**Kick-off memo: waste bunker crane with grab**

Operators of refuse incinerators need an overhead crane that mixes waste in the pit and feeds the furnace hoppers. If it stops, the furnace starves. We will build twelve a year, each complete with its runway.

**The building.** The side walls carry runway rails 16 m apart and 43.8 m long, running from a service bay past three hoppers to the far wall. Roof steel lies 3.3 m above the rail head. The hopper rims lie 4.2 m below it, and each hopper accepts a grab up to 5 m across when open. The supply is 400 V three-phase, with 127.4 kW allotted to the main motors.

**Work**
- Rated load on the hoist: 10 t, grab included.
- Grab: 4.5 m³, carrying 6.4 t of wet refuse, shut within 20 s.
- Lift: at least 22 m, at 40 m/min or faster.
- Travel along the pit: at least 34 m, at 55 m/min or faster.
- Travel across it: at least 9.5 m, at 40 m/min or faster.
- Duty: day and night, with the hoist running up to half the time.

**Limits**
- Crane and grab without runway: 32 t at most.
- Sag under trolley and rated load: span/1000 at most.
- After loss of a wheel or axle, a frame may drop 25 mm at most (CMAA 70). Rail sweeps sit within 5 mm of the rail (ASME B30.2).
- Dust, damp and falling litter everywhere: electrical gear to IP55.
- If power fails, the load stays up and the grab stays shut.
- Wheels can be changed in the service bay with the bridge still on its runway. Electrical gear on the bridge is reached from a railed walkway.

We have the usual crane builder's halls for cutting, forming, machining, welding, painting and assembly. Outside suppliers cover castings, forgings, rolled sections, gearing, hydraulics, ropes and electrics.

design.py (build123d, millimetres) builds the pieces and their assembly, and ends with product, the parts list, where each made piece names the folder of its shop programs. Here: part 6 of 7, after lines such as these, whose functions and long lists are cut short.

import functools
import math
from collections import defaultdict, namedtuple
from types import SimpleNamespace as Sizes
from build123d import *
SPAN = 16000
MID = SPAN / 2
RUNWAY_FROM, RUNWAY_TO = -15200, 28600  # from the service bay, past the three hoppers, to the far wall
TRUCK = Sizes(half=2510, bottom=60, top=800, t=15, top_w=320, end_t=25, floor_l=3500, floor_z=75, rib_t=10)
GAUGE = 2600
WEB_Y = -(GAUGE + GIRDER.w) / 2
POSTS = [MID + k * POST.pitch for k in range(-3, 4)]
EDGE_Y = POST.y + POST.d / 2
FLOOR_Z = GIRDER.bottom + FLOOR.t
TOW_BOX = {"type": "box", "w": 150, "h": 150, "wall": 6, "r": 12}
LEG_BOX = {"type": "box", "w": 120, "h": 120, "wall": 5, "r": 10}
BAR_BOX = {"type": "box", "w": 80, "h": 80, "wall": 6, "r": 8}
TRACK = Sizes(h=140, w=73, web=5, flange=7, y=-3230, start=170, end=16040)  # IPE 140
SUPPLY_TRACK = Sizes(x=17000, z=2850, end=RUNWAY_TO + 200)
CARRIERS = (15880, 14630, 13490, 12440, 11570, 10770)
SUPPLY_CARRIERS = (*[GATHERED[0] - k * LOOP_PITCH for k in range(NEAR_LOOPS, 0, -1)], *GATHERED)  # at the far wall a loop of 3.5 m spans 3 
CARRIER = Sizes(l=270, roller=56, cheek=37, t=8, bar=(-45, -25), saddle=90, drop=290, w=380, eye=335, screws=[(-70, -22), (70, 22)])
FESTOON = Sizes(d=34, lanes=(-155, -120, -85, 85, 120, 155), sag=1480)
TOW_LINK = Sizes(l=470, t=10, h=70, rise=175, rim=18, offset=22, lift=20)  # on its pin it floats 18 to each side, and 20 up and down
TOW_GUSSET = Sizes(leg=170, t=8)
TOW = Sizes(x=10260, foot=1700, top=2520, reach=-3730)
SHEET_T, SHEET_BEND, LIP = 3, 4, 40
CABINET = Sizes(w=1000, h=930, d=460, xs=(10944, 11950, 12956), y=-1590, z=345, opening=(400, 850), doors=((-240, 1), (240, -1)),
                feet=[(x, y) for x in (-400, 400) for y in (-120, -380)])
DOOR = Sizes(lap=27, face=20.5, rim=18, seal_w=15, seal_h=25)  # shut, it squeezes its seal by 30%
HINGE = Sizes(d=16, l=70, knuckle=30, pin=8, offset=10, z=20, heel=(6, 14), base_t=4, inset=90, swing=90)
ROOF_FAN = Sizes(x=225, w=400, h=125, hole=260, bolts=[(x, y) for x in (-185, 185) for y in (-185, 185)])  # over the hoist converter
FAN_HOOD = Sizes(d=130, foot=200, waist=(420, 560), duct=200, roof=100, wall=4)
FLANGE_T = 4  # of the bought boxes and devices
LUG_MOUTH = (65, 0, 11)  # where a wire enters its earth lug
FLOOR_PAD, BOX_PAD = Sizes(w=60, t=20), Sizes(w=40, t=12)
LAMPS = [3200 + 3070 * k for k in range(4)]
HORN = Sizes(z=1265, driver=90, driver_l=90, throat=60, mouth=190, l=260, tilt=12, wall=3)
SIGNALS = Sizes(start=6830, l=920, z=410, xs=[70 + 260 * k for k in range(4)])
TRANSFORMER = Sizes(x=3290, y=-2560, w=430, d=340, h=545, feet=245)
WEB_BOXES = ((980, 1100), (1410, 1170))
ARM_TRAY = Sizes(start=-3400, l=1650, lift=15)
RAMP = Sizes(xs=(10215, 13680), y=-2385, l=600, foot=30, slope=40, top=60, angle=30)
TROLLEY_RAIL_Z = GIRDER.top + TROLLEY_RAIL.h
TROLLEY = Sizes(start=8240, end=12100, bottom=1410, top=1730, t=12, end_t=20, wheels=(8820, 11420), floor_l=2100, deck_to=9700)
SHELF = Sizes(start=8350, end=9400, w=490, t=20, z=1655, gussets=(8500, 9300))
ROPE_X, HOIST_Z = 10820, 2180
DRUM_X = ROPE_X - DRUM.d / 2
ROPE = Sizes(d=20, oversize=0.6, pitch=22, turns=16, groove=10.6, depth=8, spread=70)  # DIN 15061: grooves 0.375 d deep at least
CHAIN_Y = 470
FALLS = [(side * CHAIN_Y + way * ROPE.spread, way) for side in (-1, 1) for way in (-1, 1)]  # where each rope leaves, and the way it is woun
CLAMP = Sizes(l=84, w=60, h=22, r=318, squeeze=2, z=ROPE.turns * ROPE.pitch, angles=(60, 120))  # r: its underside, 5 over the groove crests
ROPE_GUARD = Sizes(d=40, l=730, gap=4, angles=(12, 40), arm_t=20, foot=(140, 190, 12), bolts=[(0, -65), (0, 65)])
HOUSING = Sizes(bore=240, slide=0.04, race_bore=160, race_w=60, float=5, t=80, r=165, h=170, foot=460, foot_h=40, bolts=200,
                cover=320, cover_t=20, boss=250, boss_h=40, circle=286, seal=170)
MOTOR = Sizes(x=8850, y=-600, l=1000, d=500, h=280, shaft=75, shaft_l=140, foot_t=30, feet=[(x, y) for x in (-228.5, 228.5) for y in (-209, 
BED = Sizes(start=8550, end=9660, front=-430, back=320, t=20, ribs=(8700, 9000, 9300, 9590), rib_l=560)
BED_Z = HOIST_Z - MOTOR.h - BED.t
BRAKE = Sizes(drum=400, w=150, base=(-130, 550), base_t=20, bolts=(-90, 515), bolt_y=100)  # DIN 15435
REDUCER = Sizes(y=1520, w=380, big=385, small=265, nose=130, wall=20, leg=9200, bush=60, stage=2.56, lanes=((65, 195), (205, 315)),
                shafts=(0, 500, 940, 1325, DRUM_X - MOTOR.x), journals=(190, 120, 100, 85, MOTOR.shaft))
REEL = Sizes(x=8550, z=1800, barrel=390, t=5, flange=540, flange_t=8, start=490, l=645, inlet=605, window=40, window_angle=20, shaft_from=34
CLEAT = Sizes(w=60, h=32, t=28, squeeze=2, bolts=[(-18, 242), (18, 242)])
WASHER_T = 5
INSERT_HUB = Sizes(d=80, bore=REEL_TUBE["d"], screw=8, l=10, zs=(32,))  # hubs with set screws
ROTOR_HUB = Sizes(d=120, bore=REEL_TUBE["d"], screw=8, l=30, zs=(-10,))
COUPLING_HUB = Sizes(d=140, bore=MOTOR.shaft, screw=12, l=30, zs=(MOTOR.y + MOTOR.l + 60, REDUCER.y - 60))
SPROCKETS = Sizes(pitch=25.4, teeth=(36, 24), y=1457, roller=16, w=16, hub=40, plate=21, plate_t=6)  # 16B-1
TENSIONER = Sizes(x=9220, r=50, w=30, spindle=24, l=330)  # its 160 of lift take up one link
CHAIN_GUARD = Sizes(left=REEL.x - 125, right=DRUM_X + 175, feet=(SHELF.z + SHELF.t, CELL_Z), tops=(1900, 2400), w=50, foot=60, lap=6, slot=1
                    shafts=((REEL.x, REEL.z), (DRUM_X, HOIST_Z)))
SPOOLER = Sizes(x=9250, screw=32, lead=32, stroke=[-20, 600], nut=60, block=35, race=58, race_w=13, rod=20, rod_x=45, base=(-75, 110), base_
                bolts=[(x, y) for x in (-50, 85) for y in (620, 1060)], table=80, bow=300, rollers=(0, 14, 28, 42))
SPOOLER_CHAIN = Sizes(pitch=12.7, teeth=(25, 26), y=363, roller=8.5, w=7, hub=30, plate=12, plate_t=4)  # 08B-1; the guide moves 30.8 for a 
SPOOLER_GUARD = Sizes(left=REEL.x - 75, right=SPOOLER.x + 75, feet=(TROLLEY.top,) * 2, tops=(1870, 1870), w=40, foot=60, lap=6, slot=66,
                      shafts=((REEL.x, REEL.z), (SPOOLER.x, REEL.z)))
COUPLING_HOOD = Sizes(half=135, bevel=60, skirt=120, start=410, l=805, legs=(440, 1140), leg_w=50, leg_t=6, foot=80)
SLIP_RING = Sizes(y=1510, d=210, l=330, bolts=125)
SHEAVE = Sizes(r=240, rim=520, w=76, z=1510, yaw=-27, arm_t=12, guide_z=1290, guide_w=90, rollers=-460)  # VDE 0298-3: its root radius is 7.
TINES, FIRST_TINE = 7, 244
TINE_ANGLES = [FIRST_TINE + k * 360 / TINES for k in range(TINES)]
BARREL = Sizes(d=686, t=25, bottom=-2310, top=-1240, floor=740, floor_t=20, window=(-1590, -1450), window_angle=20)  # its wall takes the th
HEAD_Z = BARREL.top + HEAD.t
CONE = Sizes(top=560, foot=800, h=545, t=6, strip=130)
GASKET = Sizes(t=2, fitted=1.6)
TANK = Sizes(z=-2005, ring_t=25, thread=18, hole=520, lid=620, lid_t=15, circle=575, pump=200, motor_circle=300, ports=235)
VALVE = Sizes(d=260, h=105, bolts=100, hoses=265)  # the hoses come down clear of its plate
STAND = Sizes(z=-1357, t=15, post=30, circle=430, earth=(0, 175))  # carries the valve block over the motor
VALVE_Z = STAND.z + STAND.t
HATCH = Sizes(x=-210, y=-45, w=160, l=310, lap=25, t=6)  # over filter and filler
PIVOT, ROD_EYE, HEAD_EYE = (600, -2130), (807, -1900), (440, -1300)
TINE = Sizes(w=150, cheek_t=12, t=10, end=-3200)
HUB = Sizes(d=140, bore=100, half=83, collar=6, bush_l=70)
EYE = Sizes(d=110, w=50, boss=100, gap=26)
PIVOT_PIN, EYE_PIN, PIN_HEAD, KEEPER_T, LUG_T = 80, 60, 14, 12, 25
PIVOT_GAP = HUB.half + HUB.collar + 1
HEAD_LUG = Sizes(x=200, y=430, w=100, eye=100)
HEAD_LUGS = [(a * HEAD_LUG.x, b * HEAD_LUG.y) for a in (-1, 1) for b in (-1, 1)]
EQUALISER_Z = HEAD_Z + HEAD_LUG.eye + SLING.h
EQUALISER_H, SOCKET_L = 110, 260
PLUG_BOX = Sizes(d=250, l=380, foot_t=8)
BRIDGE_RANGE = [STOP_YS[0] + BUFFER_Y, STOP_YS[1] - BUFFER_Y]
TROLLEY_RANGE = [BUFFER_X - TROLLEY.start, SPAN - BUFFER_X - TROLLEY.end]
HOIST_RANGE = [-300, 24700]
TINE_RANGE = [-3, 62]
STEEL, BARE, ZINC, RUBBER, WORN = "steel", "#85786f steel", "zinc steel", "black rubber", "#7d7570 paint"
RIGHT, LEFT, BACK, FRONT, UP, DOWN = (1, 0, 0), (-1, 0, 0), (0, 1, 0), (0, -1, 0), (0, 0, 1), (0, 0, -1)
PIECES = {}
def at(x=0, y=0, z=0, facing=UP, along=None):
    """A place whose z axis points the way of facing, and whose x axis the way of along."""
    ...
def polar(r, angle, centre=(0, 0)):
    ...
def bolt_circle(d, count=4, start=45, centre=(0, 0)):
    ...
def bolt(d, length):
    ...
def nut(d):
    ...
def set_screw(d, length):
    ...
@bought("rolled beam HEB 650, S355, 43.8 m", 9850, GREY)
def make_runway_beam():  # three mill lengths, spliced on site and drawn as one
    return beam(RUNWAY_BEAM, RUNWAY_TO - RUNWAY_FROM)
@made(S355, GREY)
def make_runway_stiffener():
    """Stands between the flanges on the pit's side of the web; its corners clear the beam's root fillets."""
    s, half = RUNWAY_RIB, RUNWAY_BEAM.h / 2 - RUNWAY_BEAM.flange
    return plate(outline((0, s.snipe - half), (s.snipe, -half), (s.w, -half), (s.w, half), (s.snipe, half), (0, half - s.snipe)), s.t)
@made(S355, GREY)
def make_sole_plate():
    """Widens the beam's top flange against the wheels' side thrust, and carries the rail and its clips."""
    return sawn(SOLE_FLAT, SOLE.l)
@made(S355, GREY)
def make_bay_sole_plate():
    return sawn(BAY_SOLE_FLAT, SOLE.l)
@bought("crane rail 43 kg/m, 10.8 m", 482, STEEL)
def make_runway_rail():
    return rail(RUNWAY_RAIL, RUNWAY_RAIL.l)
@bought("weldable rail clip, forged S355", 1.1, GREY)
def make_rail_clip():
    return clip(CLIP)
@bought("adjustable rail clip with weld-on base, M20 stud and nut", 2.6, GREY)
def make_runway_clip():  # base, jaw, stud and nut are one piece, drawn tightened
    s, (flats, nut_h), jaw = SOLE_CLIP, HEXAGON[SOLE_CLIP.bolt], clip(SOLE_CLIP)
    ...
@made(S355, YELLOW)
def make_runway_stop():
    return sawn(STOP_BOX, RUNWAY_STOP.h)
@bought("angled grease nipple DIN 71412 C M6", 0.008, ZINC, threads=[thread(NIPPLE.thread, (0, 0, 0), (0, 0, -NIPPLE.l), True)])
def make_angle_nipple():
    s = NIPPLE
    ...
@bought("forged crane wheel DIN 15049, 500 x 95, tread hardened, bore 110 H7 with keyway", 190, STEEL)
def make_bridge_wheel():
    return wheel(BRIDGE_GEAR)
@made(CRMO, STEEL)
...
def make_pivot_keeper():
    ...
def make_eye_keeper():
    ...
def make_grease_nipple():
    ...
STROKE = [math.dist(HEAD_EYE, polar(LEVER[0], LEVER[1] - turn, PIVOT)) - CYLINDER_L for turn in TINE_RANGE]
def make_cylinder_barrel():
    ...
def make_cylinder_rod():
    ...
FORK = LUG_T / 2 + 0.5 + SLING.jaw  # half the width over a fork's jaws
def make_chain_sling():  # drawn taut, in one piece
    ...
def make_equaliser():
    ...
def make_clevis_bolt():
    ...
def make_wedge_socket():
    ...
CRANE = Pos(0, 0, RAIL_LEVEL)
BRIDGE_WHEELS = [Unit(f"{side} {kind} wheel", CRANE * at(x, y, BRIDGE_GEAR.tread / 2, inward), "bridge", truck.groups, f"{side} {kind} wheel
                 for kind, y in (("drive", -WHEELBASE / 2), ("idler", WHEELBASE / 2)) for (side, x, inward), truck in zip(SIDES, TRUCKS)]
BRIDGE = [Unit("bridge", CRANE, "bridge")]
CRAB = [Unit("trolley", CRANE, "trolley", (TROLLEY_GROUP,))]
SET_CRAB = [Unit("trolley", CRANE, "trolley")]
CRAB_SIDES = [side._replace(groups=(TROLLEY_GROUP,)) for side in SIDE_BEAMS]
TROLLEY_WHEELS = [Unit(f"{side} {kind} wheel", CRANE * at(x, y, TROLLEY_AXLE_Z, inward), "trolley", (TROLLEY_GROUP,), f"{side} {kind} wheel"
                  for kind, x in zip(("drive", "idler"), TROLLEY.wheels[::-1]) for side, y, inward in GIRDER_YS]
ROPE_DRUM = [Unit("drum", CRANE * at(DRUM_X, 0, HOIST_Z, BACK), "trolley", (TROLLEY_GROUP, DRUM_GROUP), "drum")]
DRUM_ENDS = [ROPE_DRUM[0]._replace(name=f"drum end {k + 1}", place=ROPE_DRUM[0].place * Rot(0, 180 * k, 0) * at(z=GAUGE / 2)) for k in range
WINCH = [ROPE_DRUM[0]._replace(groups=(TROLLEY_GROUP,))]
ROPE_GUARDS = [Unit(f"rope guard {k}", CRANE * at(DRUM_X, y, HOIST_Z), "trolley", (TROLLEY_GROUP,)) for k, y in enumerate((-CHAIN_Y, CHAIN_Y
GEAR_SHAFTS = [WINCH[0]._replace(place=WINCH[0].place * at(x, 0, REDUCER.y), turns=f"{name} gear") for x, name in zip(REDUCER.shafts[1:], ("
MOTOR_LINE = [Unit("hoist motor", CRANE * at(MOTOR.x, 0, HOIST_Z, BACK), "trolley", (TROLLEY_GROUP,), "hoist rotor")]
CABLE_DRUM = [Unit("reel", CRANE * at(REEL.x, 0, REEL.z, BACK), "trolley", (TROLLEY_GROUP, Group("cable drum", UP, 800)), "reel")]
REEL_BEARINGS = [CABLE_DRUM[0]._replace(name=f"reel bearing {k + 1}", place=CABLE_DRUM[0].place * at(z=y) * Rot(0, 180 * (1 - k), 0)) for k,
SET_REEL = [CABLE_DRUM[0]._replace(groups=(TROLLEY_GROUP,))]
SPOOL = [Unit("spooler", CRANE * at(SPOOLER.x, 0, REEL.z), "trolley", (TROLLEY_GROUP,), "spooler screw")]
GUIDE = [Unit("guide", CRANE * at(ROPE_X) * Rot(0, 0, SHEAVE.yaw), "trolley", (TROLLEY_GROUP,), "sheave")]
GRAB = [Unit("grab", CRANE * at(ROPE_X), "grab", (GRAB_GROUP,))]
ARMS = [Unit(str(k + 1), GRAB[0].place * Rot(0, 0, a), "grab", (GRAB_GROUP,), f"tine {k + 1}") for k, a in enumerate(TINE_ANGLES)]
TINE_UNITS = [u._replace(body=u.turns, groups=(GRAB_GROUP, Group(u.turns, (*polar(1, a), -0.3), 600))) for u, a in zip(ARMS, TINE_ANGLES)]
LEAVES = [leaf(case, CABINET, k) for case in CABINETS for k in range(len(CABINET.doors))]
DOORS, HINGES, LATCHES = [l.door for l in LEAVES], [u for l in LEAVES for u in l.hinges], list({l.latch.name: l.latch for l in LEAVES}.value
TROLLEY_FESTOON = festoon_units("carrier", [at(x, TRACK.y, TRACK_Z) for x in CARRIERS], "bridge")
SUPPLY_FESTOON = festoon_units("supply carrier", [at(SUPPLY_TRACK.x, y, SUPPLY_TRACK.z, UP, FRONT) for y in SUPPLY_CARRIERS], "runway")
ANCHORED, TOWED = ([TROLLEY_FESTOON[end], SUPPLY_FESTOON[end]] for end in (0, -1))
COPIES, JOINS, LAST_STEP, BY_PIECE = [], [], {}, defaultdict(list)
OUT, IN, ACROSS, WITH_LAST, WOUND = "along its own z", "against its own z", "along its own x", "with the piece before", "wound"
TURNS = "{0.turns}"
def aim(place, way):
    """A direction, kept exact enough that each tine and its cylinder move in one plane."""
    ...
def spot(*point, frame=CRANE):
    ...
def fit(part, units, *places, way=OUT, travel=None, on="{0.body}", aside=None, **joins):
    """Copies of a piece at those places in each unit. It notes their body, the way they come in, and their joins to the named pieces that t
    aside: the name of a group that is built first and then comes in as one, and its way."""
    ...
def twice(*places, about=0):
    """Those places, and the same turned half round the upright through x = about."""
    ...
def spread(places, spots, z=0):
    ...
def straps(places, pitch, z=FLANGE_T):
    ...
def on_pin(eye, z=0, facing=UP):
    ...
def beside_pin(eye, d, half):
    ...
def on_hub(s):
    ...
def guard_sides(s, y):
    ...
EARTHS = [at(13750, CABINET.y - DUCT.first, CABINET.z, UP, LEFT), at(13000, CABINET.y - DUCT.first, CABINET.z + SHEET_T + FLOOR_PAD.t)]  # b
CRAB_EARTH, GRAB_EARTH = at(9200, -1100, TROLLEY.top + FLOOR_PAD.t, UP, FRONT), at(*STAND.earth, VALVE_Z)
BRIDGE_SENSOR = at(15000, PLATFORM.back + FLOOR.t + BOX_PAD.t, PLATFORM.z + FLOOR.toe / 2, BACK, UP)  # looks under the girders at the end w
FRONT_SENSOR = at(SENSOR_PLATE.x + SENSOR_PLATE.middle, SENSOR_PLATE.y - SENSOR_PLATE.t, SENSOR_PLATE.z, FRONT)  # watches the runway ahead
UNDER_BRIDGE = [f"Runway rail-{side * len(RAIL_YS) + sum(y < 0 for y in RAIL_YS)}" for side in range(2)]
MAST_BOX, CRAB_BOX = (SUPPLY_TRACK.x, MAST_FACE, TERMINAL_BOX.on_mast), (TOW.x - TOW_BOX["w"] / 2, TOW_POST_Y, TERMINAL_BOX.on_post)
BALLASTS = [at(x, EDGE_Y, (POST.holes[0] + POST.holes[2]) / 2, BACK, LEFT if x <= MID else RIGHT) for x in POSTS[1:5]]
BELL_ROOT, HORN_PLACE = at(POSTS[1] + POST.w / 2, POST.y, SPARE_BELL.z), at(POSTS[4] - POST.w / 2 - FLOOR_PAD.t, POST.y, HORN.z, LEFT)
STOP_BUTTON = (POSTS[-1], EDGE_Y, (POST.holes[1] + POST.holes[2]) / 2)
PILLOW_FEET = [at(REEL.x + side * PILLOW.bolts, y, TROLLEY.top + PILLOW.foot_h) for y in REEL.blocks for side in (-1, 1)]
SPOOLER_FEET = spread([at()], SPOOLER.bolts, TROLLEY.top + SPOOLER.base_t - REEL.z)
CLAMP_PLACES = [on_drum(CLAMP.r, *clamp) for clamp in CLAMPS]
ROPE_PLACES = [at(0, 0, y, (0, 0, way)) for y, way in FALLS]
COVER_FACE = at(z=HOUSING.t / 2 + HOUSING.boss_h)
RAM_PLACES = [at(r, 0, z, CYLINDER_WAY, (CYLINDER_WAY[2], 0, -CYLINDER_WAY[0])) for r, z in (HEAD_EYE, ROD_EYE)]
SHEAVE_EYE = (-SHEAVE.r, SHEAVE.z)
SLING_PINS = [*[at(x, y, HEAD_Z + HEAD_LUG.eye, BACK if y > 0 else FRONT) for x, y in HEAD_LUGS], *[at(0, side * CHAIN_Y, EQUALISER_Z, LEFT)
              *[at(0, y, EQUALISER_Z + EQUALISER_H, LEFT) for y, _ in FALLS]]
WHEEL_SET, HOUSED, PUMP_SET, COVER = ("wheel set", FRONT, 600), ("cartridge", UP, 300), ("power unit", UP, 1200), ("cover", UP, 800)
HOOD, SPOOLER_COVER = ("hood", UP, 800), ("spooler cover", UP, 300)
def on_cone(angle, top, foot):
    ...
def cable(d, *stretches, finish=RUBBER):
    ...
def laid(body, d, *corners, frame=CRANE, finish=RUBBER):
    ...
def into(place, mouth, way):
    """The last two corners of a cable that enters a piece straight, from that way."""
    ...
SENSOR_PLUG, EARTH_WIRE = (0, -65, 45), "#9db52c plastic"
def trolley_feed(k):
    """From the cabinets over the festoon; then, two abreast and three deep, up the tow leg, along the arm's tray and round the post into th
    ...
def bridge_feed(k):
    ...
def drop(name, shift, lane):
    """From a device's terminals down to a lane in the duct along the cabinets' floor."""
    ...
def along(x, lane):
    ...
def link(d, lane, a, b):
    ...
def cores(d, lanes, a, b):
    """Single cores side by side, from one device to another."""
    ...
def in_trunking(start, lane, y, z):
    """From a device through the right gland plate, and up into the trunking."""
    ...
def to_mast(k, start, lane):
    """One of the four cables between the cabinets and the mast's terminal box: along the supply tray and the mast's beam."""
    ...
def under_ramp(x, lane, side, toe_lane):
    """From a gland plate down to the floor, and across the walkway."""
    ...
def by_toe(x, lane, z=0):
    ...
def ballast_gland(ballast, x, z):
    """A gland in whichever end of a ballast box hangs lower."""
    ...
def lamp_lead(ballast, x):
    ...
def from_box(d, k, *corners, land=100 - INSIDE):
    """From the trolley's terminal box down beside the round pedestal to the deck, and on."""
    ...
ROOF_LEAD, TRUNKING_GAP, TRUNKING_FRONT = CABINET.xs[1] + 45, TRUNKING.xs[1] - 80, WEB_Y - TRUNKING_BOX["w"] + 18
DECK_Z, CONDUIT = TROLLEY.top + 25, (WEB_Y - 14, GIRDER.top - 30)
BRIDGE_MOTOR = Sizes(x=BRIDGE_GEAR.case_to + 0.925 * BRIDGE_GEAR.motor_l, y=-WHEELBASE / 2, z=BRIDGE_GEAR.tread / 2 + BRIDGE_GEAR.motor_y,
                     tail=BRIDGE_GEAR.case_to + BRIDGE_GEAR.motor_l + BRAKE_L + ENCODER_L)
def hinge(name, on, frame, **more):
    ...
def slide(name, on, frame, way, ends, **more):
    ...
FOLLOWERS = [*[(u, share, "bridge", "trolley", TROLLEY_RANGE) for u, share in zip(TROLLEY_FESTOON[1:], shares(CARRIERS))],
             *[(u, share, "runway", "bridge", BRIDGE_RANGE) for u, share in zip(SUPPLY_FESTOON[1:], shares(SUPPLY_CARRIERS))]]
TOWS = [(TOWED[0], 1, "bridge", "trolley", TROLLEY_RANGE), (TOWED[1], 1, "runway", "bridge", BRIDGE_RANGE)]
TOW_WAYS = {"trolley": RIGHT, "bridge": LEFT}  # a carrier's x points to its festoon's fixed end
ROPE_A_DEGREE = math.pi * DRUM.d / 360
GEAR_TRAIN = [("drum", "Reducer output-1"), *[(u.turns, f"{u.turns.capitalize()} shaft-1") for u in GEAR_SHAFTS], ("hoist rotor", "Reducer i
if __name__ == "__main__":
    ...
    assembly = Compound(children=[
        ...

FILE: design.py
        *fit(make_wire_rope(), ROPE_DRUM, *ROPE_PLACES, way=WOUND, on=TURNS, linked="Grooved sleeve, Left grooved sleeve"),  # Wire rope
        *fit(make_rope_clamp(), ROPE_DRUM, *CLAMP_PLACES, on=TURNS),  # Rope clamp
        *fit(bolt(16, 65), ROPE_DRUM, *spread(CLAMP_PLACES, [(0, 0)], CLAMP.h), on=TURNS),  # Bolt M16x65
        *fit(make_inner_drum_seal(), DRUM_ENDS, at(0, 0, -HOUSING.t / 2 - HOUSING.boss_h), travel=800),  # Inner drum seal
        *fit(make_housing_cover(), DRUM_ENDS, at(0, 0, -HOUSING.t / 2, DOWN), way=UP, travel=800, press="Inner drum seal"),  # Housing cover
        *fit(make_drum_housing(), DRUM_ENDS, at(z=-HOUSING.t / 2), travel=800),  # Drum housing
        *fit(make_locating_ring(), DRUM_ENDS[:1], at(z=-HOUSING.race_w / 2 - HOUSING.float), travel=800),  # Locating ring
        *fit(make_drum_outer_ring(), DRUM_ENDS, at(z=-HOUSING.race_w / 2), travel=800),  # Drum outer ring
        *fit(make_drum_inner_ring(), DRUM_ENDS, at(z=-HOUSING.race_w / 2), way=WITH_LAST, on=TURNS, press="Drum shaft"),  # Drum inner ring
        *fit(make_locating_ring(), DRUM_ENDS[:1], at(z=HOUSING.race_w / 2), travel=800),  # Locating ring
        *fit(make_housing_cover(), DRUM_ENDS[:1], at(z=HOUSING.t / 2), travel=800),  # Housing cover
        *fit(make_limit_cover(), DRUM_ENDS[1:], at(z=HOUSING.t / 2)),  # Limit cover
        *fit(make_outer_drum_seal(), DRUM_ENDS[:1], COVER_FACE * at(facing=DOWN), way=UP, travel=800, press="Housing cover"),  # Outer drum seal
        *fit(bolt(12, 140), DRUM_ENDS, *spread([at()], bolt_circle(HOUSING.circle), HOUSING.t / 2 + HOUSING.cover_t)),  # Bolt M12x140
        *fit(nut(12), DRUM_ENDS, *spread([at(facing=DOWN)], bolt_circle(HOUSING.circle), HOUSING.t / 2 + HOUSING.cover_t), travel=40),  # Nut M12
        *fit(make_grease_nipple(), DRUM_ENDS, at(0, HOUSING.r, 0, BACK)),  # Grease nipple
        *fit(make_height_limit(), DRUM_ENDS[1:], COVER_FACE),  # Height limit
        *fit(make_height_limit_shaft(), DRUM_ENDS[1:], COVER_FACE, way=WITH_LAST, on=TURNS),  # Height limit shaft
        *fit(bolt(6, 16), DRUM_ENDS[1:], *spread([COVER_FACE], CAM_SWITCH_BOLTS, FLANGE_T)),  # Bolt M6x16
        *fit(make_drum_sprocket(), ROPE_DRUM, at(z=SPROCKETS.y), travel=600, on=TURNS, press="Drum shaft"),  # Drum sprocket
        *fit(bolt(20, 70), CRAB_SIDES, *[at(DRUM_X + side * HOUSING.bolts, 0, HOIST_Z - HOUSING.h + HOUSING.foot_h) for side in (-1, 1)]),  # Bolt M20x70
        *fit(make_rope_guard_foot(), ROPE_GUARDS, at(*GUARD_SEAT), aside=COVER),  # Rope guard foot
        *fit(make_rope_guard_arm(), ROPE_GUARDS, at(0, ROPE_GUARD.arm_t / 2, 0, FRONT), way=UP, aside=COVER, weld="Rope guard foot"),  # Rope guard arm
        *fit(make_rope_guard_bar(), ROPE_GUARDS, *[at(x, -ROPE_GUARD.l / 2, z, UP, BACK) for x, z in GUARD_BARS], way=BACK, aside=COVER, weld="Rope guard arm"),  # Rope guard bar
        *fit(bolt(12, 30), ROPE_GUARDS, *spread([at(*GUARD_SEAT)], ROPE_GUARD.bolts, ROPE_GUARD.foot[2])),  # Bolt M12x30
        *fit(make_reel_barrel(), CABLE_DRUM, at(z=REEL.start), on=TURNS),  # Reel barrel
        *fit(make_reel_flange(), CABLE_DRUM, at(0, 0, REEL.start, DOWN), at(z=REEL.start + REEL.l), on=TURNS, weld="Reel barrel"),  # Reel flange
        *fit(make_reel_shaft(), CABLE_DRUM, at(0, 0, REEL.shaft_from, BACK, UP), way=UP, on=TURNS, weld="Reel flange"),  # Reel shaft
        *fit(make_reeling_cable(), CABLE_DRUM, at(z=REEL.start + REEL.cable / 2), way=WOUND, on=TURNS),  # Reeling cable
        *fit(make_cable_cleat(), CABLE_DRUM, at(0, 0, REEL.start + REEL.l, DOWN, LEFT), way=BACK, travel=80, on=TURNS),  # Cable cleat
        *fit(bolt(6, 35), CABLE_DRUM, *[at(x, y, REEL.start + REEL.l - CLEAT.t, DOWN) for x, y in CLEAT.bolts], on=TURNS),  # Bolt M6x35
        *fit(make_pillow_block(), REEL_BEARINGS, travel=350),  # Pillow block
        *fit(make_pillow_insert(), REEL_BEARINGS, way=WITH_LAST, on=TURNS),  # Pillow insert
        *fit(set_screw(INSERT_HUB.screw, INSERT_HUB.l), REEL_BEARINGS, *on_hub(INSERT_HUB), on=TURNS),  # Set screw M8x10
        *fit(make_spooler_pinion(), CABLE_DRUM, at(z=SPOOLER_CHAIN.y), way=IN, on=TURNS, press="Reel shaft"),  # Spooler pinion
        *fit(make_tube_plug(), CABLE_DRUM, at(0, 0, REEL.shaft_from, DOWN), on=TURNS, press="Reel shaft"),  # Tube plug
        *fit(make_reel_sprocket(), CABLE_DRUM, at(z=SPROCKETS.y), travel=200, on=TURNS, press="Reel shaft"),  # Reel sprocket
        *fit(make_slot_washer(), CRAB, *PILLOW_FEET),  # Slot washer
        *fit(bolt(12, 45), CRAB, *spread(PILLOW_FEET, [(0, 0)], WASHER_T)),  # Bolt M12x45
        *fit(make_slip_ring_housing(), SET_REEL, at(z=SLIP_RING.y)),  # Slip ring housing
        *fit(make_slip_ring_rotor(), SET_REEL, at(z=SLIP_RING.y), way=WITH_LAST, on=TURNS),  # Slip ring rotor
        *fit(set_screw(ROTOR_HUB.screw, ROTOR_HUB.l), SET_REEL, *[at(z=SLIP_RING.y) * place for place in on_hub(ROTOR_HUB)], on=TURNS),  # Set screw M8x30
        *fit(bolt(12, 30), CRAB, *spread([at()], SLIP_RING_BOLTS, SHELF_TOP + 10)),  # Bolt M12x30
        *fit(make_spooler_frame(), SPOOL, travel=400),  # Spooler frame
        *fit(make_spooler_bearing(), SPOOL, *SPOOLER_RACES, way=WITH_LAST),  # Spooler bearing
        *fit(make_spooler_screw(), SPOOL, at(facing=BACK), way=WITH_LAST, on=TURNS),  # Spooler screw
        *fit(make_spooler_carriage(), SPOOL, at(0, FIRST_TURN), way=WITH_LAST, on="spooler"),  # Spooler carriage
        *fit(make_slot_washer(), SPOOL, *SPOOLER_FEET),  # Slot washer
        *fit(bolt(12, 30), SPOOL, *spread(SPOOLER_FEET, [(0, 0)], WASHER_T)),  # Bolt M12x30
        *fit(make_spooler_sprocket(), SPOOL, at(0, SPOOLER_CHAIN.y, 0, BACK), way=IN, on=TURNS, press="Spooler screw"),  # Spooler sprocket
        *fit(make_spooler_chain(), SET_REEL, at(z=SPOOLER_CHAIN.y), way=WOUND),  # Spooler chain
        *fit(make_spooler_guard_band(), CRAB, at(0, SPOOLER_CHAIN.y), aside=SPOOLER_COVER),  # Spooler guard band
        *fit(make_spooler_guard_cheek(), CRAB, *guard_sides(SPOOLER_GUARD, SPOOLER_CHAIN.y), way=UP, aside=SPOOLER_COVER, weld="Spooler guard band"),  # Spooler guard cheek
        *fit(bolt(12, 20), CRAB, *[at(x, y, z + SHEET_T) for x, y, z in guard_feet(SPOOLER_GUARD, SPOOLER_CHAIN.y)]),  # Bolt M12x20
        *fit(nut(24), CRAB, at(TENSIONER.x, SPROCKETS.y, SHELF_TOP)),  # Nut M24
        *fit(make_chain_tensioner(), CRAB, at(TENSIONER.x, SPROCKETS.y, shoe_height())),  # Chain tensioner
        *fit(nut(24), CRAB, at(TENSIONER.x, SPROCKETS.y, SHELF.z, DOWN), travel=TENSIONER.l),  # Nut M24
        *fit(make_roller_chain(), WINCH, at(z=SPROCKETS.y), way=WOUND),  # Roller chain
        *fit(make_guard_band(), CRAB, at(0, SPROCKETS.y), aside=COVER),  # Guard band
        *fit(make_guard_cheek(), CRAB, *guard_sides(CHAIN_GUARD, SPROCKETS.y), way=UP, aside=COVER, weld="Guard band"),  # Guard cheek
        *fit(bolt(12, 20), CRAB, *[at(x, y, z + SHEET_T) for x, y, z in GUARD_FEET]),  # Bolt M12x20
        *fit(make_hoist_brake(), CRAB_SIDES[1:], at(MOTOR.x, 0, BED_Z + BED.t)),  # Hoist brake
        *fit(bolt(16, 40), CRAB_SIDES[1:], *spread([at(MOTOR.x)], BRAKE_BOLTS, BED_Z + BED.t + BRAKE.base_t)),  # Bolt M16x40
        *fit(make_reducer_bush(), CRAB, at(REDUCER.leg, REDUCER_MID, SHELF_TOP)),  # Reducer bush
        *fit(make_reducer_case(), WINCH, at(z=REDUCER.y), travel=700),  # Reducer case
        *fit(make_reducer_output(), WINCH, at(z=REDUCER.y), way=WITH_LAST, on=TURNS, press="Drum shaft"),  # Reducer output
        *fit(make_slow_gear_shaft(), GEAR_SHAFTS[:1], way=WITH_LAST, on=TURNS),  # Slow gear shaft
        *fit(make_middle_gear_shaft(), GEAR_SHAFTS[1:2], way=WITH_LAST, on=TURNS),  # Middle gear shaft
        *fit(make_fast_gear_shaft(), GEAR_SHAFTS[2:], way=WITH_LAST, on=TURNS),  # Fast gear shaft
        *fit(make_reducer_input(), WINCH, at(CENTRES, 0, REDUCER.y), way=WITH_LAST, on="hoist rotor"),  # Reducer input
        *fit(make_hoist_coupling(), MOTOR_LINE, way=IN, travel=3000, on=TURNS),  # Hoist coupling
        *fit(make_hoist_stator(), MOTOR_LINE, at(z=MOTOR.y), way=IN, travel=2000),  # Hoist stator
        *fit(make_hoist_rotor(), MOTOR_LINE, at(z=MOTOR.y), way=WITH_LAST, on=TURNS),  # Hoist rotor
        *fit(make_hoist_encoder(), MOTOR_LINE, at(z=MOTOR.y), way=WITH_LAST),  # Hoist encoder
        *fit(bolt(20, 50), CRAB, *spread([at(MOTOR.x)], MOTOR.feet, BED_Z + BED.t + MOTOR.foot_t)),  # Bolt M20x50
        *fit(set_screw(COUPLING_HUB.screw, COUPLING_HUB.l), MOTOR_LINE, *on_hub(COUPLING_HUB), on=TURNS),  # Set screw M12x30
        *fit(make_coupling_hood(), CRAB, at(MOTOR.x, COUPLING_HOOD.start + COUPLING_HOOD.l / 2, HOIST_Z), aside=HOOD),  # Coupling hood
        *fit(make_hood_leg(), CRAB, *[at(HOOD_SIDE, y, TROLLEY.top + FLOOR_PAD.t) for y in COUPLING_HOOD.legs], way=RIGHT, aside=HOOD, weld="Coupling hood"),  # Hood leg
        *fit(bolt(12, 25), CRAB, *spread([at()], HOOD_FEET, TROLLEY.top + FLOOR_PAD.t + COUPLING_HOOD.leg_t)),  # Bolt M12x25
        *fit(bolt(24, 120), CRAB, at(REDUCER.leg, REDUCER_MID, SHELF.z, DOWN)),  # Bolt M24x120
        *fit(make_earth_lug(), CRAB, CRAB_EARTH),  # Earth lug
        *fit(bolt(12, 20), CRAB, CRAB_EARTH * at(z=FLANGE_T)),  # Bolt M12x20
        *fit(make_terminal_box(), CRAB, at(*CRAB_BOX, LEFT)),  # Terminal box
        *fit(bolt(6, 12), CRAB, *straps([at(*CRAB_BOX, LEFT)], TERMINAL_BOX.pitch)),  # Bolt M6x12

        *fit(make_tow_arm(), SET_CRAB, at(TOW.x, TOW.reach, TOW.top + TOW_BOX["h"] / 2, UP, BACK), weld="Tow post"),  # Tow arm
        *fit(make_arm_tray(), SET_CRAB, at(ARM_TRAY_X, ARM_TRAY.start, TOW.top + ARM_TRAY.lift, UP, BACK), way=RIGHT, weld="Tow arm"),  # Arm tray
        *fit(make_tow_leg(), SET_CRAB, at(TOW.x, TOW_LEG_Y, TOW.top, FRONT, DOWN), travel=200, weld="Tow arm"),  # Tow leg
        *fit(make_tow_gusset(), SET_CRAB, at(TOW.x - TOW_GUSSET.t / 2, TOW_LEG_Y + LEG_BOX["w"] / 2, TOW.top, RIGHT), travel=200, weld="Tow arm, Tow leg"),  # Tow gusset
        *fit(make_tow_bar(), SET_CRAB, at(TOW.x, TOW_LEG_Y + LEG_BOX["w"] / 2, TOW_BAR_Z, DOWN, BACK), travel=200, weld="Tow leg"),  # Tow bar
        *fit(make_cable_carrier(), TROLLEY_FESTOON[:0:-1], way=RIGHT, travel=TRACK.end - CARRIERS[-1] + CARRIER.l),  # Cable carrier
        *fit(make_cable_carrier(), SUPPLY_FESTOON[:0:-1], way=RIGHT, travel=SUPPLY_CARRIERS[-1] - RUNWAY_FROM + CARRIER.l),  # Cable carrier
        *fit(make_end_clamp(), ANCHORED, way=RIGHT, travel=500),  # End clamp
        *fit(bolt(12, 50), ANCHORED, *[at(x, y, -50, DOWN) for x, y in CARRIER.screws]),  # Bolt M12x50
        *fit(make_tow_link(), BRIDGE, at(SUPPLY_TRACK.x - TOW_LINK.offset, MAST_FACE, MAST_LINK_Z, LEFT), way=DOWN, weld="Tow mast"),  # Tow link
        *fit(make_tow_link(), SET_CRAB, at(TOW.x + BAR_BOX["w"] / 2, TRACK.y - TOW_LINK.offset, TOW_BAR_Z, FRONT), way=DOWN, weld="Tow bar"),  # Tow link
        *fit(make_tow_pin(), TOWED, at(0, -CARRIER.t / 2, -CARRIER.eye, UP, FRONT), way=FRONT),  # Tow pin
        *fit(bolt(12, 30), TOWED, at(0, CARRIER.t / 2, -CARRIER.eye, BACK)),  # Bolt M12x30

        *fit(make_grab_barrel(), GRAB, Rot(0, 0, FIRST_TINE - 180 / TINES)),  # Grab barrel
        *fit(make_tank_ring(), GRAB, at(z=TANK.z), way=DOWN, travel=350, weld="Grab barrel"),  # Tank ring
        *fit(make_barrel_floor(), GRAB, at(0, 0, BARREL.bottom, DOWN), weld="Grab barrel"),  # Barrel floor
        *fit(make_head_plate(), GRAB, at(z=BARREL.top), weld="Grab barrel"),  # Head plate
        *fit(make_pivot_lug(), ARMS, *[at(0, y, 0, FRONT) for y in (PIVOT_HALF, -PIVOT_GAP)], way=RIGHT, weld="Grab barrel, Barrel floor"),  # Pivot lug
        *fit(make_cylinder_lug(), ARMS, *[at(0, y, 0, FRONT) for y in (HEAD_HALF, -EYE.gap)], way=RIGHT, weld="Grab barrel, Head plate"),  # Cylinder lug
        *fit(make_pin_stop(), ARMS, beside_pin(PIVOT, PIVOT_PIN, PIVOT_HALF), beside_pin(HEAD_EYE, EYE_PIN, HEAD_HALF), weld="Pivot lug, Cylinder lug"),  # Pin stop
        *fit(make_head_lug(), GRAB, *[at(x, y + LUG_T / 2, HEAD_Z, FRONT) for x, y in HEAD_LUGS], way=UP, weld="Head plate"),  # Head lug
        *fit(make_cylinder_barrel(), ARMS, RAM_PLACES[0], way=RIGHT, on="barrel {0.name}"),  # Cylinder barrel
        *fit(make_cylinder_rod(), ARMS, RAM_PLACES[1], way=WITH_LAST, on="rod {0.name}"),  # Cylinder rod
        *fit(make_head_pin(), ARMS, on_pin(HEAD_EYE), travel=110),  # Head pin
        *fit(make_eye_keeper(), ARMS, on_pin(HEAD_EYE, -HEAD_HALF, DOWN), travel=30),  # Eye keeper
        *fit(bolt(16, 40), ARMS, on_pin(HEAD_EYE, -HEAD_HALF - KEEPER_T, DOWN)),  # Bolt M16x40
        *fit(make_tine_hub(), TINE_UNITS, on_pin(PIVOT)),  # Tine hub
        *fit(make_tine_cheek(), TINE_UNITS, *[at(0, y, 0, FRONT) for y in (TINE.w / 2, TINE.cheek_t - TINE.w / 2)], travel=200, weld="Tine hub"),  # Tine cheek
        *fit(make_eye_boss(), TINE_UNITS, on_pin(ROD_EYE), on_pin(ROD_EYE, 0, DOWN), weld="Tine cheek"),  # Eye boss
        *fit(make_pin_stop(), TINE_UNITS, beside_pin(ROD_EYE, EYE_PIN, HUB.half), weld="Eye boss"),  # Pin stop
        *fit(make_tine_back(), TINE_UNITS, way=(0.8, 0, 0.6), travel=300, weld="Tine cheek"),  # Tine back
        *fit(make_tine_bulkhead(), TINE_UNITS, way=(0.6, 0, -0.8), travel=500, weld="Tine hub, Tine cheek, Tine back"),  # Tine bulkhead
        *fit(make_tine_shell(), TINE_UNITS, way=(-0.6, 0, -0.8), travel=300, weld="Tine cheek, Tine bulkhead"),  # Tine shell
        *fit(make_tine_tip(), TINE_UNITS, at(TIP_R, 0, TINE.end, RIGHT, DOWN), way=DOWN, weld="Tine cheek, Tine shell, Tine back"),  # Tine tip
        *fit(make_pivot_bush(), TINE_UNITS, on_pin(PIVOT), on_pin(PIVOT, 0, DOWN), press="Tine hub"),  # Pivot bush
        *fit(make_pivot_pin(), ARMS, on_pin(PIVOT), travel=240),  # Pivot pin
        *fit(make_pivot_keeper(), ARMS, on_pin(PIVOT, -PIVOT_HALF, DOWN), travel=30),  # Pivot keeper
        *fit(bolt(16, 40), ARMS, on_pin(PIVOT, -PIVOT_HALF - KEEPER_T, DOWN)),  # Bolt M16x40
        *fit(make_grease_nipple(), ARMS, on_pin(PIVOT, PIVOT_HALF + PIN_HEAD)),  # Grease nipple
        *fit(make_rod_pin(), ARMS, on_pin(ROD_EYE), travel=180, on=TURNS),  # Rod pin
        *fit(make_eye_keeper(), ARMS, on_pin(ROD_EYE, -HUB.half, DOWN), travel=30, on=TURNS),  # Eye keeper
        *fit(bolt(16, 40), ARMS, on_pin(ROD_EYE, -HUB.half - KEEPER_T, DOWN), on=TURNS),  # Bolt M16x40
        *fit(make_drain_plug(), GRAB, at(0, 0, BARREL.bottom - BARREL.floor_t, DOWN)),  # Drain plug
        *fit(make_tank_gasket(), GRAB, at(z=TANK.z + TANK.ring_t), travel=900),  # Tank gasket
        *fit(make_tank_lid(), GRAB, at(z=TANK_TOP - TANK.lid_t), aside=PUMP_SET),  # Tank lid
        *fit(make_stand_post(), GRAB, *[at(x, y, TANK_TOP, FRONT, UP) for x, y in STAND_POSTS], way=UP, aside=PUMP_SET, weld="Tank lid"),  # Stand post
        *fit(make_return_pipe(), GRAB, at(*FILTER_PORT, TANK_TOP - TANK.lid_t, FRONT, DOWN), way=DOWN, aside=PUMP_SET, weld="Tank lid"),  # Return pipe
        *fit(make_motor_gasket(), GRAB, at(z=TANK_TOP), travel=700, aside=PUMP_SET),  # Motor gasket
        *fit(make_pump_motor(), GRAB, at(z=TANK_TOP + GASKET.fitted), aside=PUMP_SET),  # Pump motor
        *fit(make_oil_pump(), GRAB, at(z=TANK_TOP), way=DOWN, aside=PUMP_SET),  # Oil pump
        *fit(bolt(16, 50), GRAB, *spread([at(0, 0, TANK_TOP - 2 * TANK.lid_t, DOWN)], bolt_circle(TANK.motor_circle)), aside=PUMP_SET),  # Bolt M16x50
        *fit(make_oil_filter(), GRAB, at(*FILTER_PORT, TANK_TOP), aside=PUMP_SET),  # Oil filter
        *fit(make_pressure_union(), GRAB, at(*UNION_PORT, TANK_TOP), aside=PUMP_SET),  # Pressure union
        *fit(make_tilt_sensor(), GRAB, at(*SENSOR_PORT, TANK_TOP), aside=PUMP_SET),  # Tilt sensor
        *fit(make_breather(), GRAB, at(*FILLER_PORT, TANK_TOP), aside=PUMP_SET),  # Breather
        *fit(make_valve_plate(), GRAB, at(z=STAND.z), aside=PUMP_SET),  # Valve plate
        *fit(bolt(12, 30), GRAB, *spread([at()], STAND_POSTS, VALVE_Z), aside=PUMP_SET),  # Bolt M12x30
        *fit(make_valve_block(), GRAB, at(z=VALVE_Z), aside=PUMP_SET),  # Valve block
        *fit(bolt(12, 120), GRAB, *spread([at()], VALVE_BOLTS, VALVE_Z + VALVE.h), aside=PUMP_SET),  # Bolt M12x120
        *fit(make_earth_lug(), GRAB, GRAB_EARTH, aside=PUMP_SET),  # Earth lug
        *fit(bolt(12, 20), GRAB, GRAB_EARTH * at(z=FLANGE_T), aside=PUMP_SET),  # Bolt M12x20
        *fit(bolt(12, 30), GRAB, *spread([at()], TANK_BOLTS, TANK_TOP)),  # Bolt M12x30
        *fit(make_head_lid(), GRAB, at(z=HEAD_Z), aside=COVER),  # Head lid
        *fit(make_cone_strip(), GRAB, *[on_cone(a, CONE.top, CONE.foot) for a in TINE_ANGLES], aside=COVER),  # Cone strip
        *fit(make_cone_panel(), GRAB, *[on_cone(a + 180 / TINES, cone_corner(CONE.top)[0], cone_corner(CONE.foot)[0]) for a in TINE_ANGLES], aside=COVER, weld="Head lid, Cone strip"),  # Cone panel
        *fit(bolt(16, 30), GRAB, *spread([at()], LID_BOLTS, LID_TOP)),  # Bolt M16x30
        *fit(make_hatch_cover(), GRAB, at(z=LID_TOP)),  # Hatch cover
        *fit(bolt(6, 16), GRAB, *spread([at()], HATCH_BOLTS, LID_TOP + HATCH.t)),  # Bolt M6x16
        *fit(make_plug_box(), GRAB, at(z=LID_TOP)),  # Plug box
        *fit(bolt(12, 20), GRAB, *spread([at()], PLUG_BOLTS, LID_TOP + PLUG_BOX.foot_t)),  # Bolt M12x20
        *fit(make_chain_sling(), GRAB, *twice(at(z=HEAD_Z + HEAD_LUG.eye))),  # Chain sling
        *fit(make_equaliser(), GRAB, *twice(at(-LUG_T / 2, CHAIN_Y, EQUALISER_Z, RIGHT)), way=UP),  # Equaliser
        *fit(make_wedge_socket(), GRAB, *[at(0, y, EQUALISER_Z + EQUALISER_H, UP, (0, way, 0)) for y, way in FALLS]),  # Wedge socket
        *fit(make_clevis_bolt(), GRAB, *[place * at(z=FORK) for place in SLING_PINS]),  # Clevis bolt
        *fit(nut(24), GRAB, *[place * at(0, 0, -FORK, DOWN) for place in SLING_PINS], travel=50),  # Nut M24
    ])

    product = {
        "name": "Waste bunker crane with grab",
        "yearly": 12,

        "pieces": PIECES,
        "bodies": {body: [c.name for c in COPIES if c.body == body] for body in dict.fromkeys(c.body for c in COPIES)},
        # Welds are MAG fillet and butt welds; every bolt in a tapped hole and every set screw goes in with threadlocker.
        "joins": [*JOINS, ["Access hoop-1", "Truck side-3", "weld"]],
        "joints": [
            slide("bridge", "runway", CRANE * at(MID), BACK, BRIDGE_RANGE, lifts_off=True),
            slide("trolley", "bridge", CRANE * at(ROPE_X, 0, TROLLEY_RAIL_Z), RIGHT, TROLLEY_RANGE, lifts_off=True),
            hinge("drum", "trolley", WINCH[0].place, range=[mm / ROPE_A_DEGREE for mm in HOIST_RANGE]),
            # The four ropes carry the grab; "at" is their middle, where the unloaded power cable hangs
            {"name": "hoist", "type": "cord", "on": "trolley", "moves": "grab", "at": spot(ROPE_X, 0, SHEAVE.guide_z), "axis": DOWN, "range": HOIST_RANGE},
            *[hinge(u.turns, "grab", u.place * on_pin(PIVOT, 0, DOWN), range=TINE_RANGE) for u in ARMS],
            *[hinge(f"barrel {u.name}", "grab", u.place * on_pin(HEAD_EYE)) for u in ARMS],
            *[slide(f"rod {u.name}", f"barrel {u.name}", u.place * RAM_PLACES[1], UP, STROKE) for u in ARMS],
            *[hinge(u.turns, u.body, u.place) for u in BRIDGE_WHEELS + TROLLEY_WHEELS + GEAR_SHAFTS + MOTOR_LINE + CABLE_DRUM],
            hinge("sheave", "trolley", GUIDE[0].place * on_pin(SHEAVE_EYE, 0, DOWN)),
            hinge("spooler screw", "trolley", SPOOL[0].place * SPOOLER_RACES[0]),
            slide("spooler", "trolley", SPOOL[0].place * at(0, FIRST_TURN), BACK, SPOOLER.stroke),
            *[slide(u.body, on, u.place, TOW_WAYS[tower], [share * end for end in ends]) for u, share, on, tower, ends in FOLLOWERS + TOWS],
            *[hinge(u.turns, "bridge", u.place * at(z=DOOR.face), holds_by=[f"Latch wing-{k}", f"Latch post-{k}"]) for k, u in enumerate(LATCHES, 1)],
            *[hinge(l.door.turns, "bridge", l.hinges[1].place * at(0, 0, HINGE.z, FRONT), range=[0, HINGE.swing], after={l.latch.turns: 90},
                    holds_by=[f"Hinge leaf-{2 * k}", f"Hinge base-{2 * k}"]) for k, l in enumerate(LEAVES, 1)],
        ],
        "stops": [
            *[{"joint": "bridge", "at": end, "between": [f"Bridge buffer-{k}", f"Runway stop-{k}"]} for k, end in enumerate(BRIDGE_RANGE, 1)],
            *[{"joint": "trolley", "at": end, "between": [f"Trolley buffer-{k}", f"Stop striker-{k}"]} for k, end in enumerate(TROLLEY_RANGE, 1)],
            *[{"joint": u.turns, "at": end, "between": [f"Cylinder rod-{u.name}", f"Cylinder barrel-{u.name}"]} for u in ARMS for end in TINE_RANGE],
            *[{"joint": u.turns, "at": HINGE.swing, "between": [f"Hinge leaf-{2 * k}", f"Hinge base-{2 * k}"]} for k, u in enumerate(DOORS, 1)],
        ],
        "loops": [
            *[{"between": [f"rod {u.name}", u.turns], "at": spot(ROD_EYE[0], 0, ROD_EYE[1], frame=u.place), "axis": aim(u.place, BACK)} for u in ARMS],
            *[{"between": [tower, u.body], "type": "slot", "along": UP, "at": spot(0, -TOW_LINK.offset - TOW_LINK.t / 2, -CARRIER.eye, frame=u.place), "axis": aim(u.place, BACK)}
              for u, _, _, tower, _ in TOWS],
        ],
        "couples": [
            {"follows": "hoist", "drive": "drum", "ratio": ROPE_A_DEGREE, "drum": "Wire rope-1"},
            *[{"follows": fast, "drive": slow, "ratio": -REDUCER.stage, "between": [pinion, wheel], "unit": True} for (slow, wheel), (fast, pinion) in zip(GEAR_TRAIN, GEAR_TRAIN[1:])],
            {"follows": "reel", "drive": "drum", "between": ["Reel sprocket-1", "Drum sprocket-1"], "belt": "Roller chain-1"},
            {"follows": "spooler screw", "drive": "reel", "between": ["Spooler sprocket-1", "Spooler pinion-1"], "belt": "Spooler chain-1"},
            {"follows": "spooler", "drive": "spooler screw", "ratio": SPOOLER.lead / 360, "between": ["Spooler carriage-1", "Spooler screw-1"], "left": True, "unit": True},
            *[{"follows": u.turns, "drive": "bridge", "between": [f"Bridge wheel-{k + 1}", UNDER_BRIDGE[k % 2]], "friction": True} for k, u in enumerate(BRIDGE_WHEELS)],
            *[{"follows": u.turns, "drive": "trolley", "between": [f"Trolley wheel-{k + 1}", f"Trolley rail-{k % 2 + 1}"], "friction": True} for k, u in enumerate(TROLLEY_WHEELS)],
            *[{"follows": u.body, "drive": tower, "ratio": share, "cable": True} for u, share, _, tower, _ in FOLLOWERS],
        ],
        "drives": [
            # each travel motion has two like gearmotors on one converter; the forces are those of the pair
            # the trolley's ramp of 0.3 m/s2 asks 4.5 kN with the grab empty, where its wheels grip 6.3 kN
            {"joint": "bridge", "by": ["Bridge gear case-1", "Bridge output shaft-1"], "rated": 9500, "peak": 15000, "speed": 1083, "brake": True},
            {"joint": "trolley", "by": ["Trolley gear case-1", "Trolley output shaft-1"], "rated": 4950, "peak": 7900, "speed": 825, "brake": True},
            {"joint": "drum", "by": ["Hoist stator-1", "Hoist rotor-1"], "rated": 35000, "peak": 56000, "speed": 137, "brake": True},
            # 200 bar, and 250 at the relief valve, on the shortest lever. One valve works all seven tines, and its load-holding valves are the brake
            *[{"joint": u.turns, "by": [f"Cylinder barrel-{u.name}", f"Cylinder rod-{u.name}"], "rated": 29500, "peak": 37000, "speed": 4, "brake": True} for u in ARMS],
        ],
        "tools": [{"on": "Barrel floor-1", "at": spot(ROPE_X, 0, TINE.end), "payload_kg": 6400}],
        "carries": [{"on": ["Barrel floor-1"], "newtons": 62800}],
        # Rails: 400 V three-phase, 315 A, from the runway's terminal box by four 4 x 35 festoon cables, the mast box, two 4 x 70 cables and the main switch,
        #   then by 150 mm2 cores through the 400 A contactor to the branch fuses; 560 V DC, 60 A from the hoist converter's link;
        #   230 V, 20 A from the transformer (16 A service breaker, 4 mm2); 24 V, 30 A from the power supply (6 A service breaker, 1.5 mm2).
        # Hoist motor (165 A, 264 A at peak): 250 A fuses, 95 mm2 cores, hoist converter, terminal strip, two festoon cables, trolley's box.
        # Its brake's thruster (400 V, 1 A): the hoist converter's fused brake output, 1.5 mm2, terminal strip, cores of its own in the third festoon cable, trolley's box.
        # Both travel converters hang on the DC link, so that the hoist converter returns their braking energy to the mains.
        # Trolley motors (2 x 5 A) and brakes: 20 A fuses, 4 mm2, trolley converter, third festoon cable.
        # Bridge motors (2 x 11 A) and brakes: 40 A fuses, 10 mm2, bridge converter, along the girder.
        # Pump motor (42 A), valve block and tilt sensor: 50 A breaker with starter, and controller, which switches the starter's coil; fourth festoon cable, slip rings, reeling cable, plug box.
        # Encoders, thermal protectors, load cells, distance sensors: controller, by the fifth festoon cable or along the girder.
        # Floodlights: transformer, by the ballast boxes. Signal lamps (0.2 A each) and horn (1 A): fused relay outputs of the controller. Fans: power supply.
        # Earth: a core in every power cable, a slip ring to the reel, and a stud of its own on the cabinets, the bridge, the trolley and the grab.
        # The control room joins at the runway's terminal box: the supply festoon's fifth cable takes its Ethernet to the controller, the sixth its stop loop to the safety relay.
        # That loop, the bridge's stop button and, by the sixth festoon cable, the trolley's stop button and the drum's height limit: safety relay,
        #   which by wires of its own drops the contactor, takes all three converters' torque off and so sets every brake.
        "cables": [
            *[cable(ROPE.d, [["trolley", spot(ROPE_X, y, HOIST_Z), DOWN], ["grab", spot(ROPE_X, y, EQUALISER_Z + EQUALISER_H + SOCKET_L), DOWN]], finish=ZINC) for y, _ in FALLS],
            cable(REEL.cable, [["spooler", spot(REEL.x + 20, FIRST_TURN, REEL.z + (REEL.barrel + REEL.cable) / 2), (1, 0, -0.1)],
                               *[["spooler", spot(*on_bow(angle), SPOOLER.table + z, frame=SPOOL[0].place * at(0, FIRST_TURN)), (*polar(1, -angle), -0.1)] for angle, z in zip(SPOOLER.rollers, (50, 42))],
                               ["trolley", spot(SHEAVE.rollers, 0, SHEAVE.z + SHEAVE.r + 30, frame=GUIDE[0].place), aim(GUIDE[0].place, (1, 0, -0.12))],
                               ["trolley", spot(-SHEAVE.r, 0, SHEAVE.z + SHEAVE.r, frame=GUIDE[0].place), aim(GUIDE[0].place, RIGHT)],
                               *[["trolley", spot(ROPE_X, 0, z), DOWN] for z in (SHEAVE.z, SHEAVE.guide_z)], ["grab", spot(ROPE_X, 0, LID_TOP + PLUG_BOX.d + 30), DOWN]]),
            laid("reel", 10, *[(0, y, REEL.start + REEL.inlet - 6) for y in (REEL.barrel / 2, 0)], (0, 0, REEL.shaft_to + 50), (0, ROTOR_HUB.bore / 2, REEL.shaft_to + 150),
                 frame=SET_REEL[0].place),  # twelve loose cores as one
            *[feed(k) for feed in (bridge_feed, trolley_feed) for k in range(len(FESTOON.lanes))],
            to_mast(0, ("main switch", 5), 1),
            to_mast(1, ("main switch", 48), 2.2),
            to_mast(2, ("controller", 125), 3.2),
            to_mast(3, ("safety relay", 38), 3.7),
            *cores(22, (8, 9, 10), ("main switch", -62), ("contactor", 10)),
            *cores(22, (0, 1, 2), ("contactor", -65), ("branch fuses", 60)),
            *cores(18, (3, 4, 5), ("branch fuses", 0), ("hoist converter", -150)),
            *cores(18, (5, 6, 7), ("hoist converter", 90), ("terminal strip", -105)),
            *cores(10, (6, 7), ("hoist converter", -70), ("branch fuses", -30)),
            link(14, 10, ("branch fuses", -105), ("trolley converter", 45)),
            link(18, 9, ("branch fuses", -85), ("bridge converter", 70)),
            link(22, 11, ("branch fuses", -55), ("terminal strip", -35)),
            link(16, 12, ("trolley converter", 20), ("terminal strip", 0)),
            link(16, 13, ("controller", 105), ("terminal strip", 25)),
            link(16, 12, ("main switch", 25), ("service breakers", 25)),
            link(10, 14, ("service breakers", 0), ("power supply", 45)),
            link(8, 9, ("power supply", -25), ("controller", 80)),
            link(8, 10, ("power supply", -45), ("safety relay", -28)),
            link(8, 8, ("safety relay", -38), ("controller", 90)),
            link(8, 14.4, ("safety relay", -19), ("contactor", 75)),
            link(10, 14.7, ("safety relay", 27), ("terminal strip", 48)),
            link(8, 10.5, ("safety relay", -10), ("bridge converter", -85)),
            link(8, 11.5, ("safety relay", 0), ("trolley converter", -50)),
            link(8, 7.4, ("safety relay", 9), ("hoist converter", 30)),
            link(8, 11, ("controller", -110), ("bridge converter", 40)),
            link(8, 15, ("controller", 50), ("trolley converter", -25)),
            link(8, 7.7, ("controller", 65), ("hoist converter", 55)),
            link(8, 13.5, ("controller", -20), ("branch fuses", -71)),
            link(10, 15.8, ("hoist converter", 155), ("terminal strip", -16)),
            laid("bridge", 8, *drop("power supply", 30, 15.4), along(ROOF_LEAD, 15.4), (*along(ROOF_LEAD, 15.4)[:2], 1200), (ROOF_LEAD + 90, CABINET.y - ROOF_FAN.x, 1230),
                 (ROOF_LEAD + 90, CABINET.y - ROOF_FAN.x, CABINET.z + CABINET.h + ROOF_FAN.h - 10)),
            laid("bridge", 8, *drop("power supply", 15, 0), along(10480, 0), (10480, CABINET.y - 90, 1060), (CABINET.xs[0] - CABINET.w / 2 - SHEET_T - FAN_HOOD.d + FAN_HOOD.wall, CABINET.y - 90, 1060)),
            laid("bridge", 20, *drop("bridge converter", -60, 1), along(10150, 1), (10150, CONDUIT[0], 620), (10150, *CONDUIT), (1750, *CONDUIT), (1650, WEB_Y - 55, 1170), (WEB_BOXES[1][0] + 65, WEB_Y - 55, 1170)),
            laid("bridge", 20, (WEB_BOXES[1][0], WEB_Y - 50, 1120), (WEB_BOXES[1][0], WEB_Y - 50, 920), (1000, WEB_Y - 50, 920), (1000, BRIDGE_MOTOR.y, 920), (BRIDGE_MOTOR.x, BRIDGE_MOTOR.y, 920)),
            laid("bridge", 9, *drop("controller", -80, 2), along(10110, 2), (10110, CONDUIT[0], 620), (10110, CONDUIT[0], 1215), (1900, CONDUIT[0], 1215), (1650, *CONDUIT),
                 (WEB_BOXES[0][0] + 120, *CONDUIT), (WEB_BOXES[0][0], WEB_Y - 55, CONDUIT[1]), (WEB_BOXES[0][0], WEB_Y - 55, WEB_BOXES[0][1] + 65)),
            laid("bridge", 9, (WEB_BOXES[0][0], WEB_Y - 55, WEB_BOXES[0][1] - 65), (WEB_BOXES[0][0], WEB_Y - 55, BRIDGE_MOTOR.z), (WEB_BOXES[0][0], BRIDGE_MOTOR.y, BRIDGE_MOTOR.z),
                 (BRIDGE_MOTOR.tail, BRIDGE_MOTOR.y, BRIDGE_MOTOR.z)),
            laid("bridge", 9, *into(FRONT_SENSOR, SENSOR_PLUG, FRONT)[::-1], (740, -2815, 715), (740, -2815, 100), (175, -2815, 100), (175, -2480, 100), (175, -2480, TRUCK.top + 30), (150, -2350, TRUCK.top + 6),
                 (150, -1820, TRUCK.top + 6), (150, CONDUIT[0], WEB_BOXES[0][1]), (WEB_BOXES[0][0] - 50, WEB_Y - 30, WEB_BOXES[0][1])),
            laid("bridge", 20, *in_trunking(("bridge converter", 0), 5, TRUNKING_FRONT, 1010), (TRUNKING_GAP + 20, TRUNKING_FRONT, 1010), (TRUNKING_GAP + 20, BRIDGE_MOTOR.y, 920),
                 (SPAN - BRIDGE_MOTOR.x, BRIDGE_MOTOR.y, 920)),
            laid("bridge", 9, *in_trunking(("controller", 0), 5.7, TRUNKING_FRONT, 975), (TRUNKING_GAP, TRUNKING_FRONT, 975), (TRUNKING_GAP, BRIDGE_MOTOR.y, BRIDGE_MOTOR.z),
                 (SPAN - BRIDGE_MOTOR.tail, BRIDGE_MOTOR.y, BRIDGE_MOTOR.z)),
            laid("bridge", 9, *in_trunking(("controller", 25), 4.3, -1635, 975), (TRUNKING_GAP, -1635, 975), (TRUNKING_GAP, -1590, 230), (14800, -1500, 230),
                 (14800, -1500, BRIDGE_SENSOR.position.Z), *into(BRIDGE_SENSOR, SENSOR_PLUG, FRONT)),
            *[laid("bridge", 16, *drop("terminal strip", shift, 0), along(x, 0), *into(lug, LUG_MOUTH, RIGHT), finish=EARTH_WIRE) for lug, shift, x in zip(EARTHS, (80, 105), (13560, 13170))],
            laid("bridge", 9, *drop("safety relay", 18, 7), *under_ramp(RAMP.xs[1], 7, 1, 1), by_toe(STOP_BUTTON[0], 1), (STOP_BUTTON[0], EDGE_Y + 40, STOP_BUTTON[2] - 55)),
            laid("bridge", 14, *drop("service breakers", -22, 7.5), *under_ramp(RAMP.xs[0] + 12, 7.5, -1, 2), by_toe(3750, 2), (3750, TRANSFORMER.y, 480),
                 (TRANSFORMER.x + TRANSFORMER.w / 2, TRANSFORMER.y, 480)),
            *[laid("bridge", 12, (TRANSFORMER.x + TRANSFORMER.w / 2, -2690, 420 + 20 * k), (3650, -2690, 420 + 20 * k), by_toe(3850, 3 + k), by_toe((end := ballast_gland(place, 110, 0)).X, 3 + k),
                   by_toe(end.X, 3 + k, end.Z - FLOOR_Z - 10)) for k, place in enumerate(BALLASTS)],
            *[lamp_lead(place, x) for place, x in zip(BALLASTS, LAMPS)],
            laid("bridge", 8, *drop("controller", -60, 5), *under_ramp(RAMP.xs[0] - 26, 5, -1, 1), by_toe(HORN_PLACE.position.X - HORN.driver_l / 2, 1),
                 *into(HORN_PLACE, (-HORN.driver / 2, 0, HORN.driver_l / 2), LEFT)),
            laid("bridge", 12, *drop("controller", -40, 6), *under_ramp(RAMP.xs[0] - 12, 6, -1, 0), by_toe(POSTS[3] + 250, 0), by_toe(POSTS[3] + 100, 0, 130), by_toe(POSTS[3] - 50, 0, 130),
                 (POSTS[3] - 130, EDGE_Y - 30, FLOOR_Z + 140), (SIGNALS.start + SIGNALS.l + 40, EDGE_Y - 30, SIGNALS.z), (SIGNALS.start + SIGNALS.xs[-1], EDGE_Y - 30, SIGNALS.z - 18)),
            *[laid("bridge", 8, *[(SIGNALS.start + x, EDGE_Y - 30, SIGNALS.z + z) for x, z in ((a, -18), ((a + b) / 2, 10), (b, -18))]) for a, b in zip(SIGNALS.xs, SIGNALS.xs[1:])],
            *[from_box(34, k, (None, -700, DECK_Z), (None, -520, 1940), (9450 - 38 * k, 50 - 50 * k, 1940), (MOTOR.x + 345, 50 - 50 * k, 2130)) for k in (0, 1)],
            from_box(12, 1.6, (None, -640, DECK_Z), (9675, -560, DECK_Z), (9675, GAUGE / 2, DECK_Z), (9430, GAUGE / 2, DECK_Z + 30), (9430, GAUGE / 2, 2200), (9330, GAUGE / 2, 2200)),
            from_box(26, 2.3, (None, -560, DECK_Z), (9480, -450, DECK_Z), (9480, 1100, DECK_Z), (9480, 2020, DECK_Z), (8800, 2020, DECK_Z), (REEL.x + 60, 1900, REEL.z)),
            from_box(9, 3, (None, -800, DECK_Z), (MOTOR.x, -800, DECK_Z), (MOTOR.x, -800, HOIST_Z), (MOTOR.x, MOTOR.y - 70, HOIST_Z)),
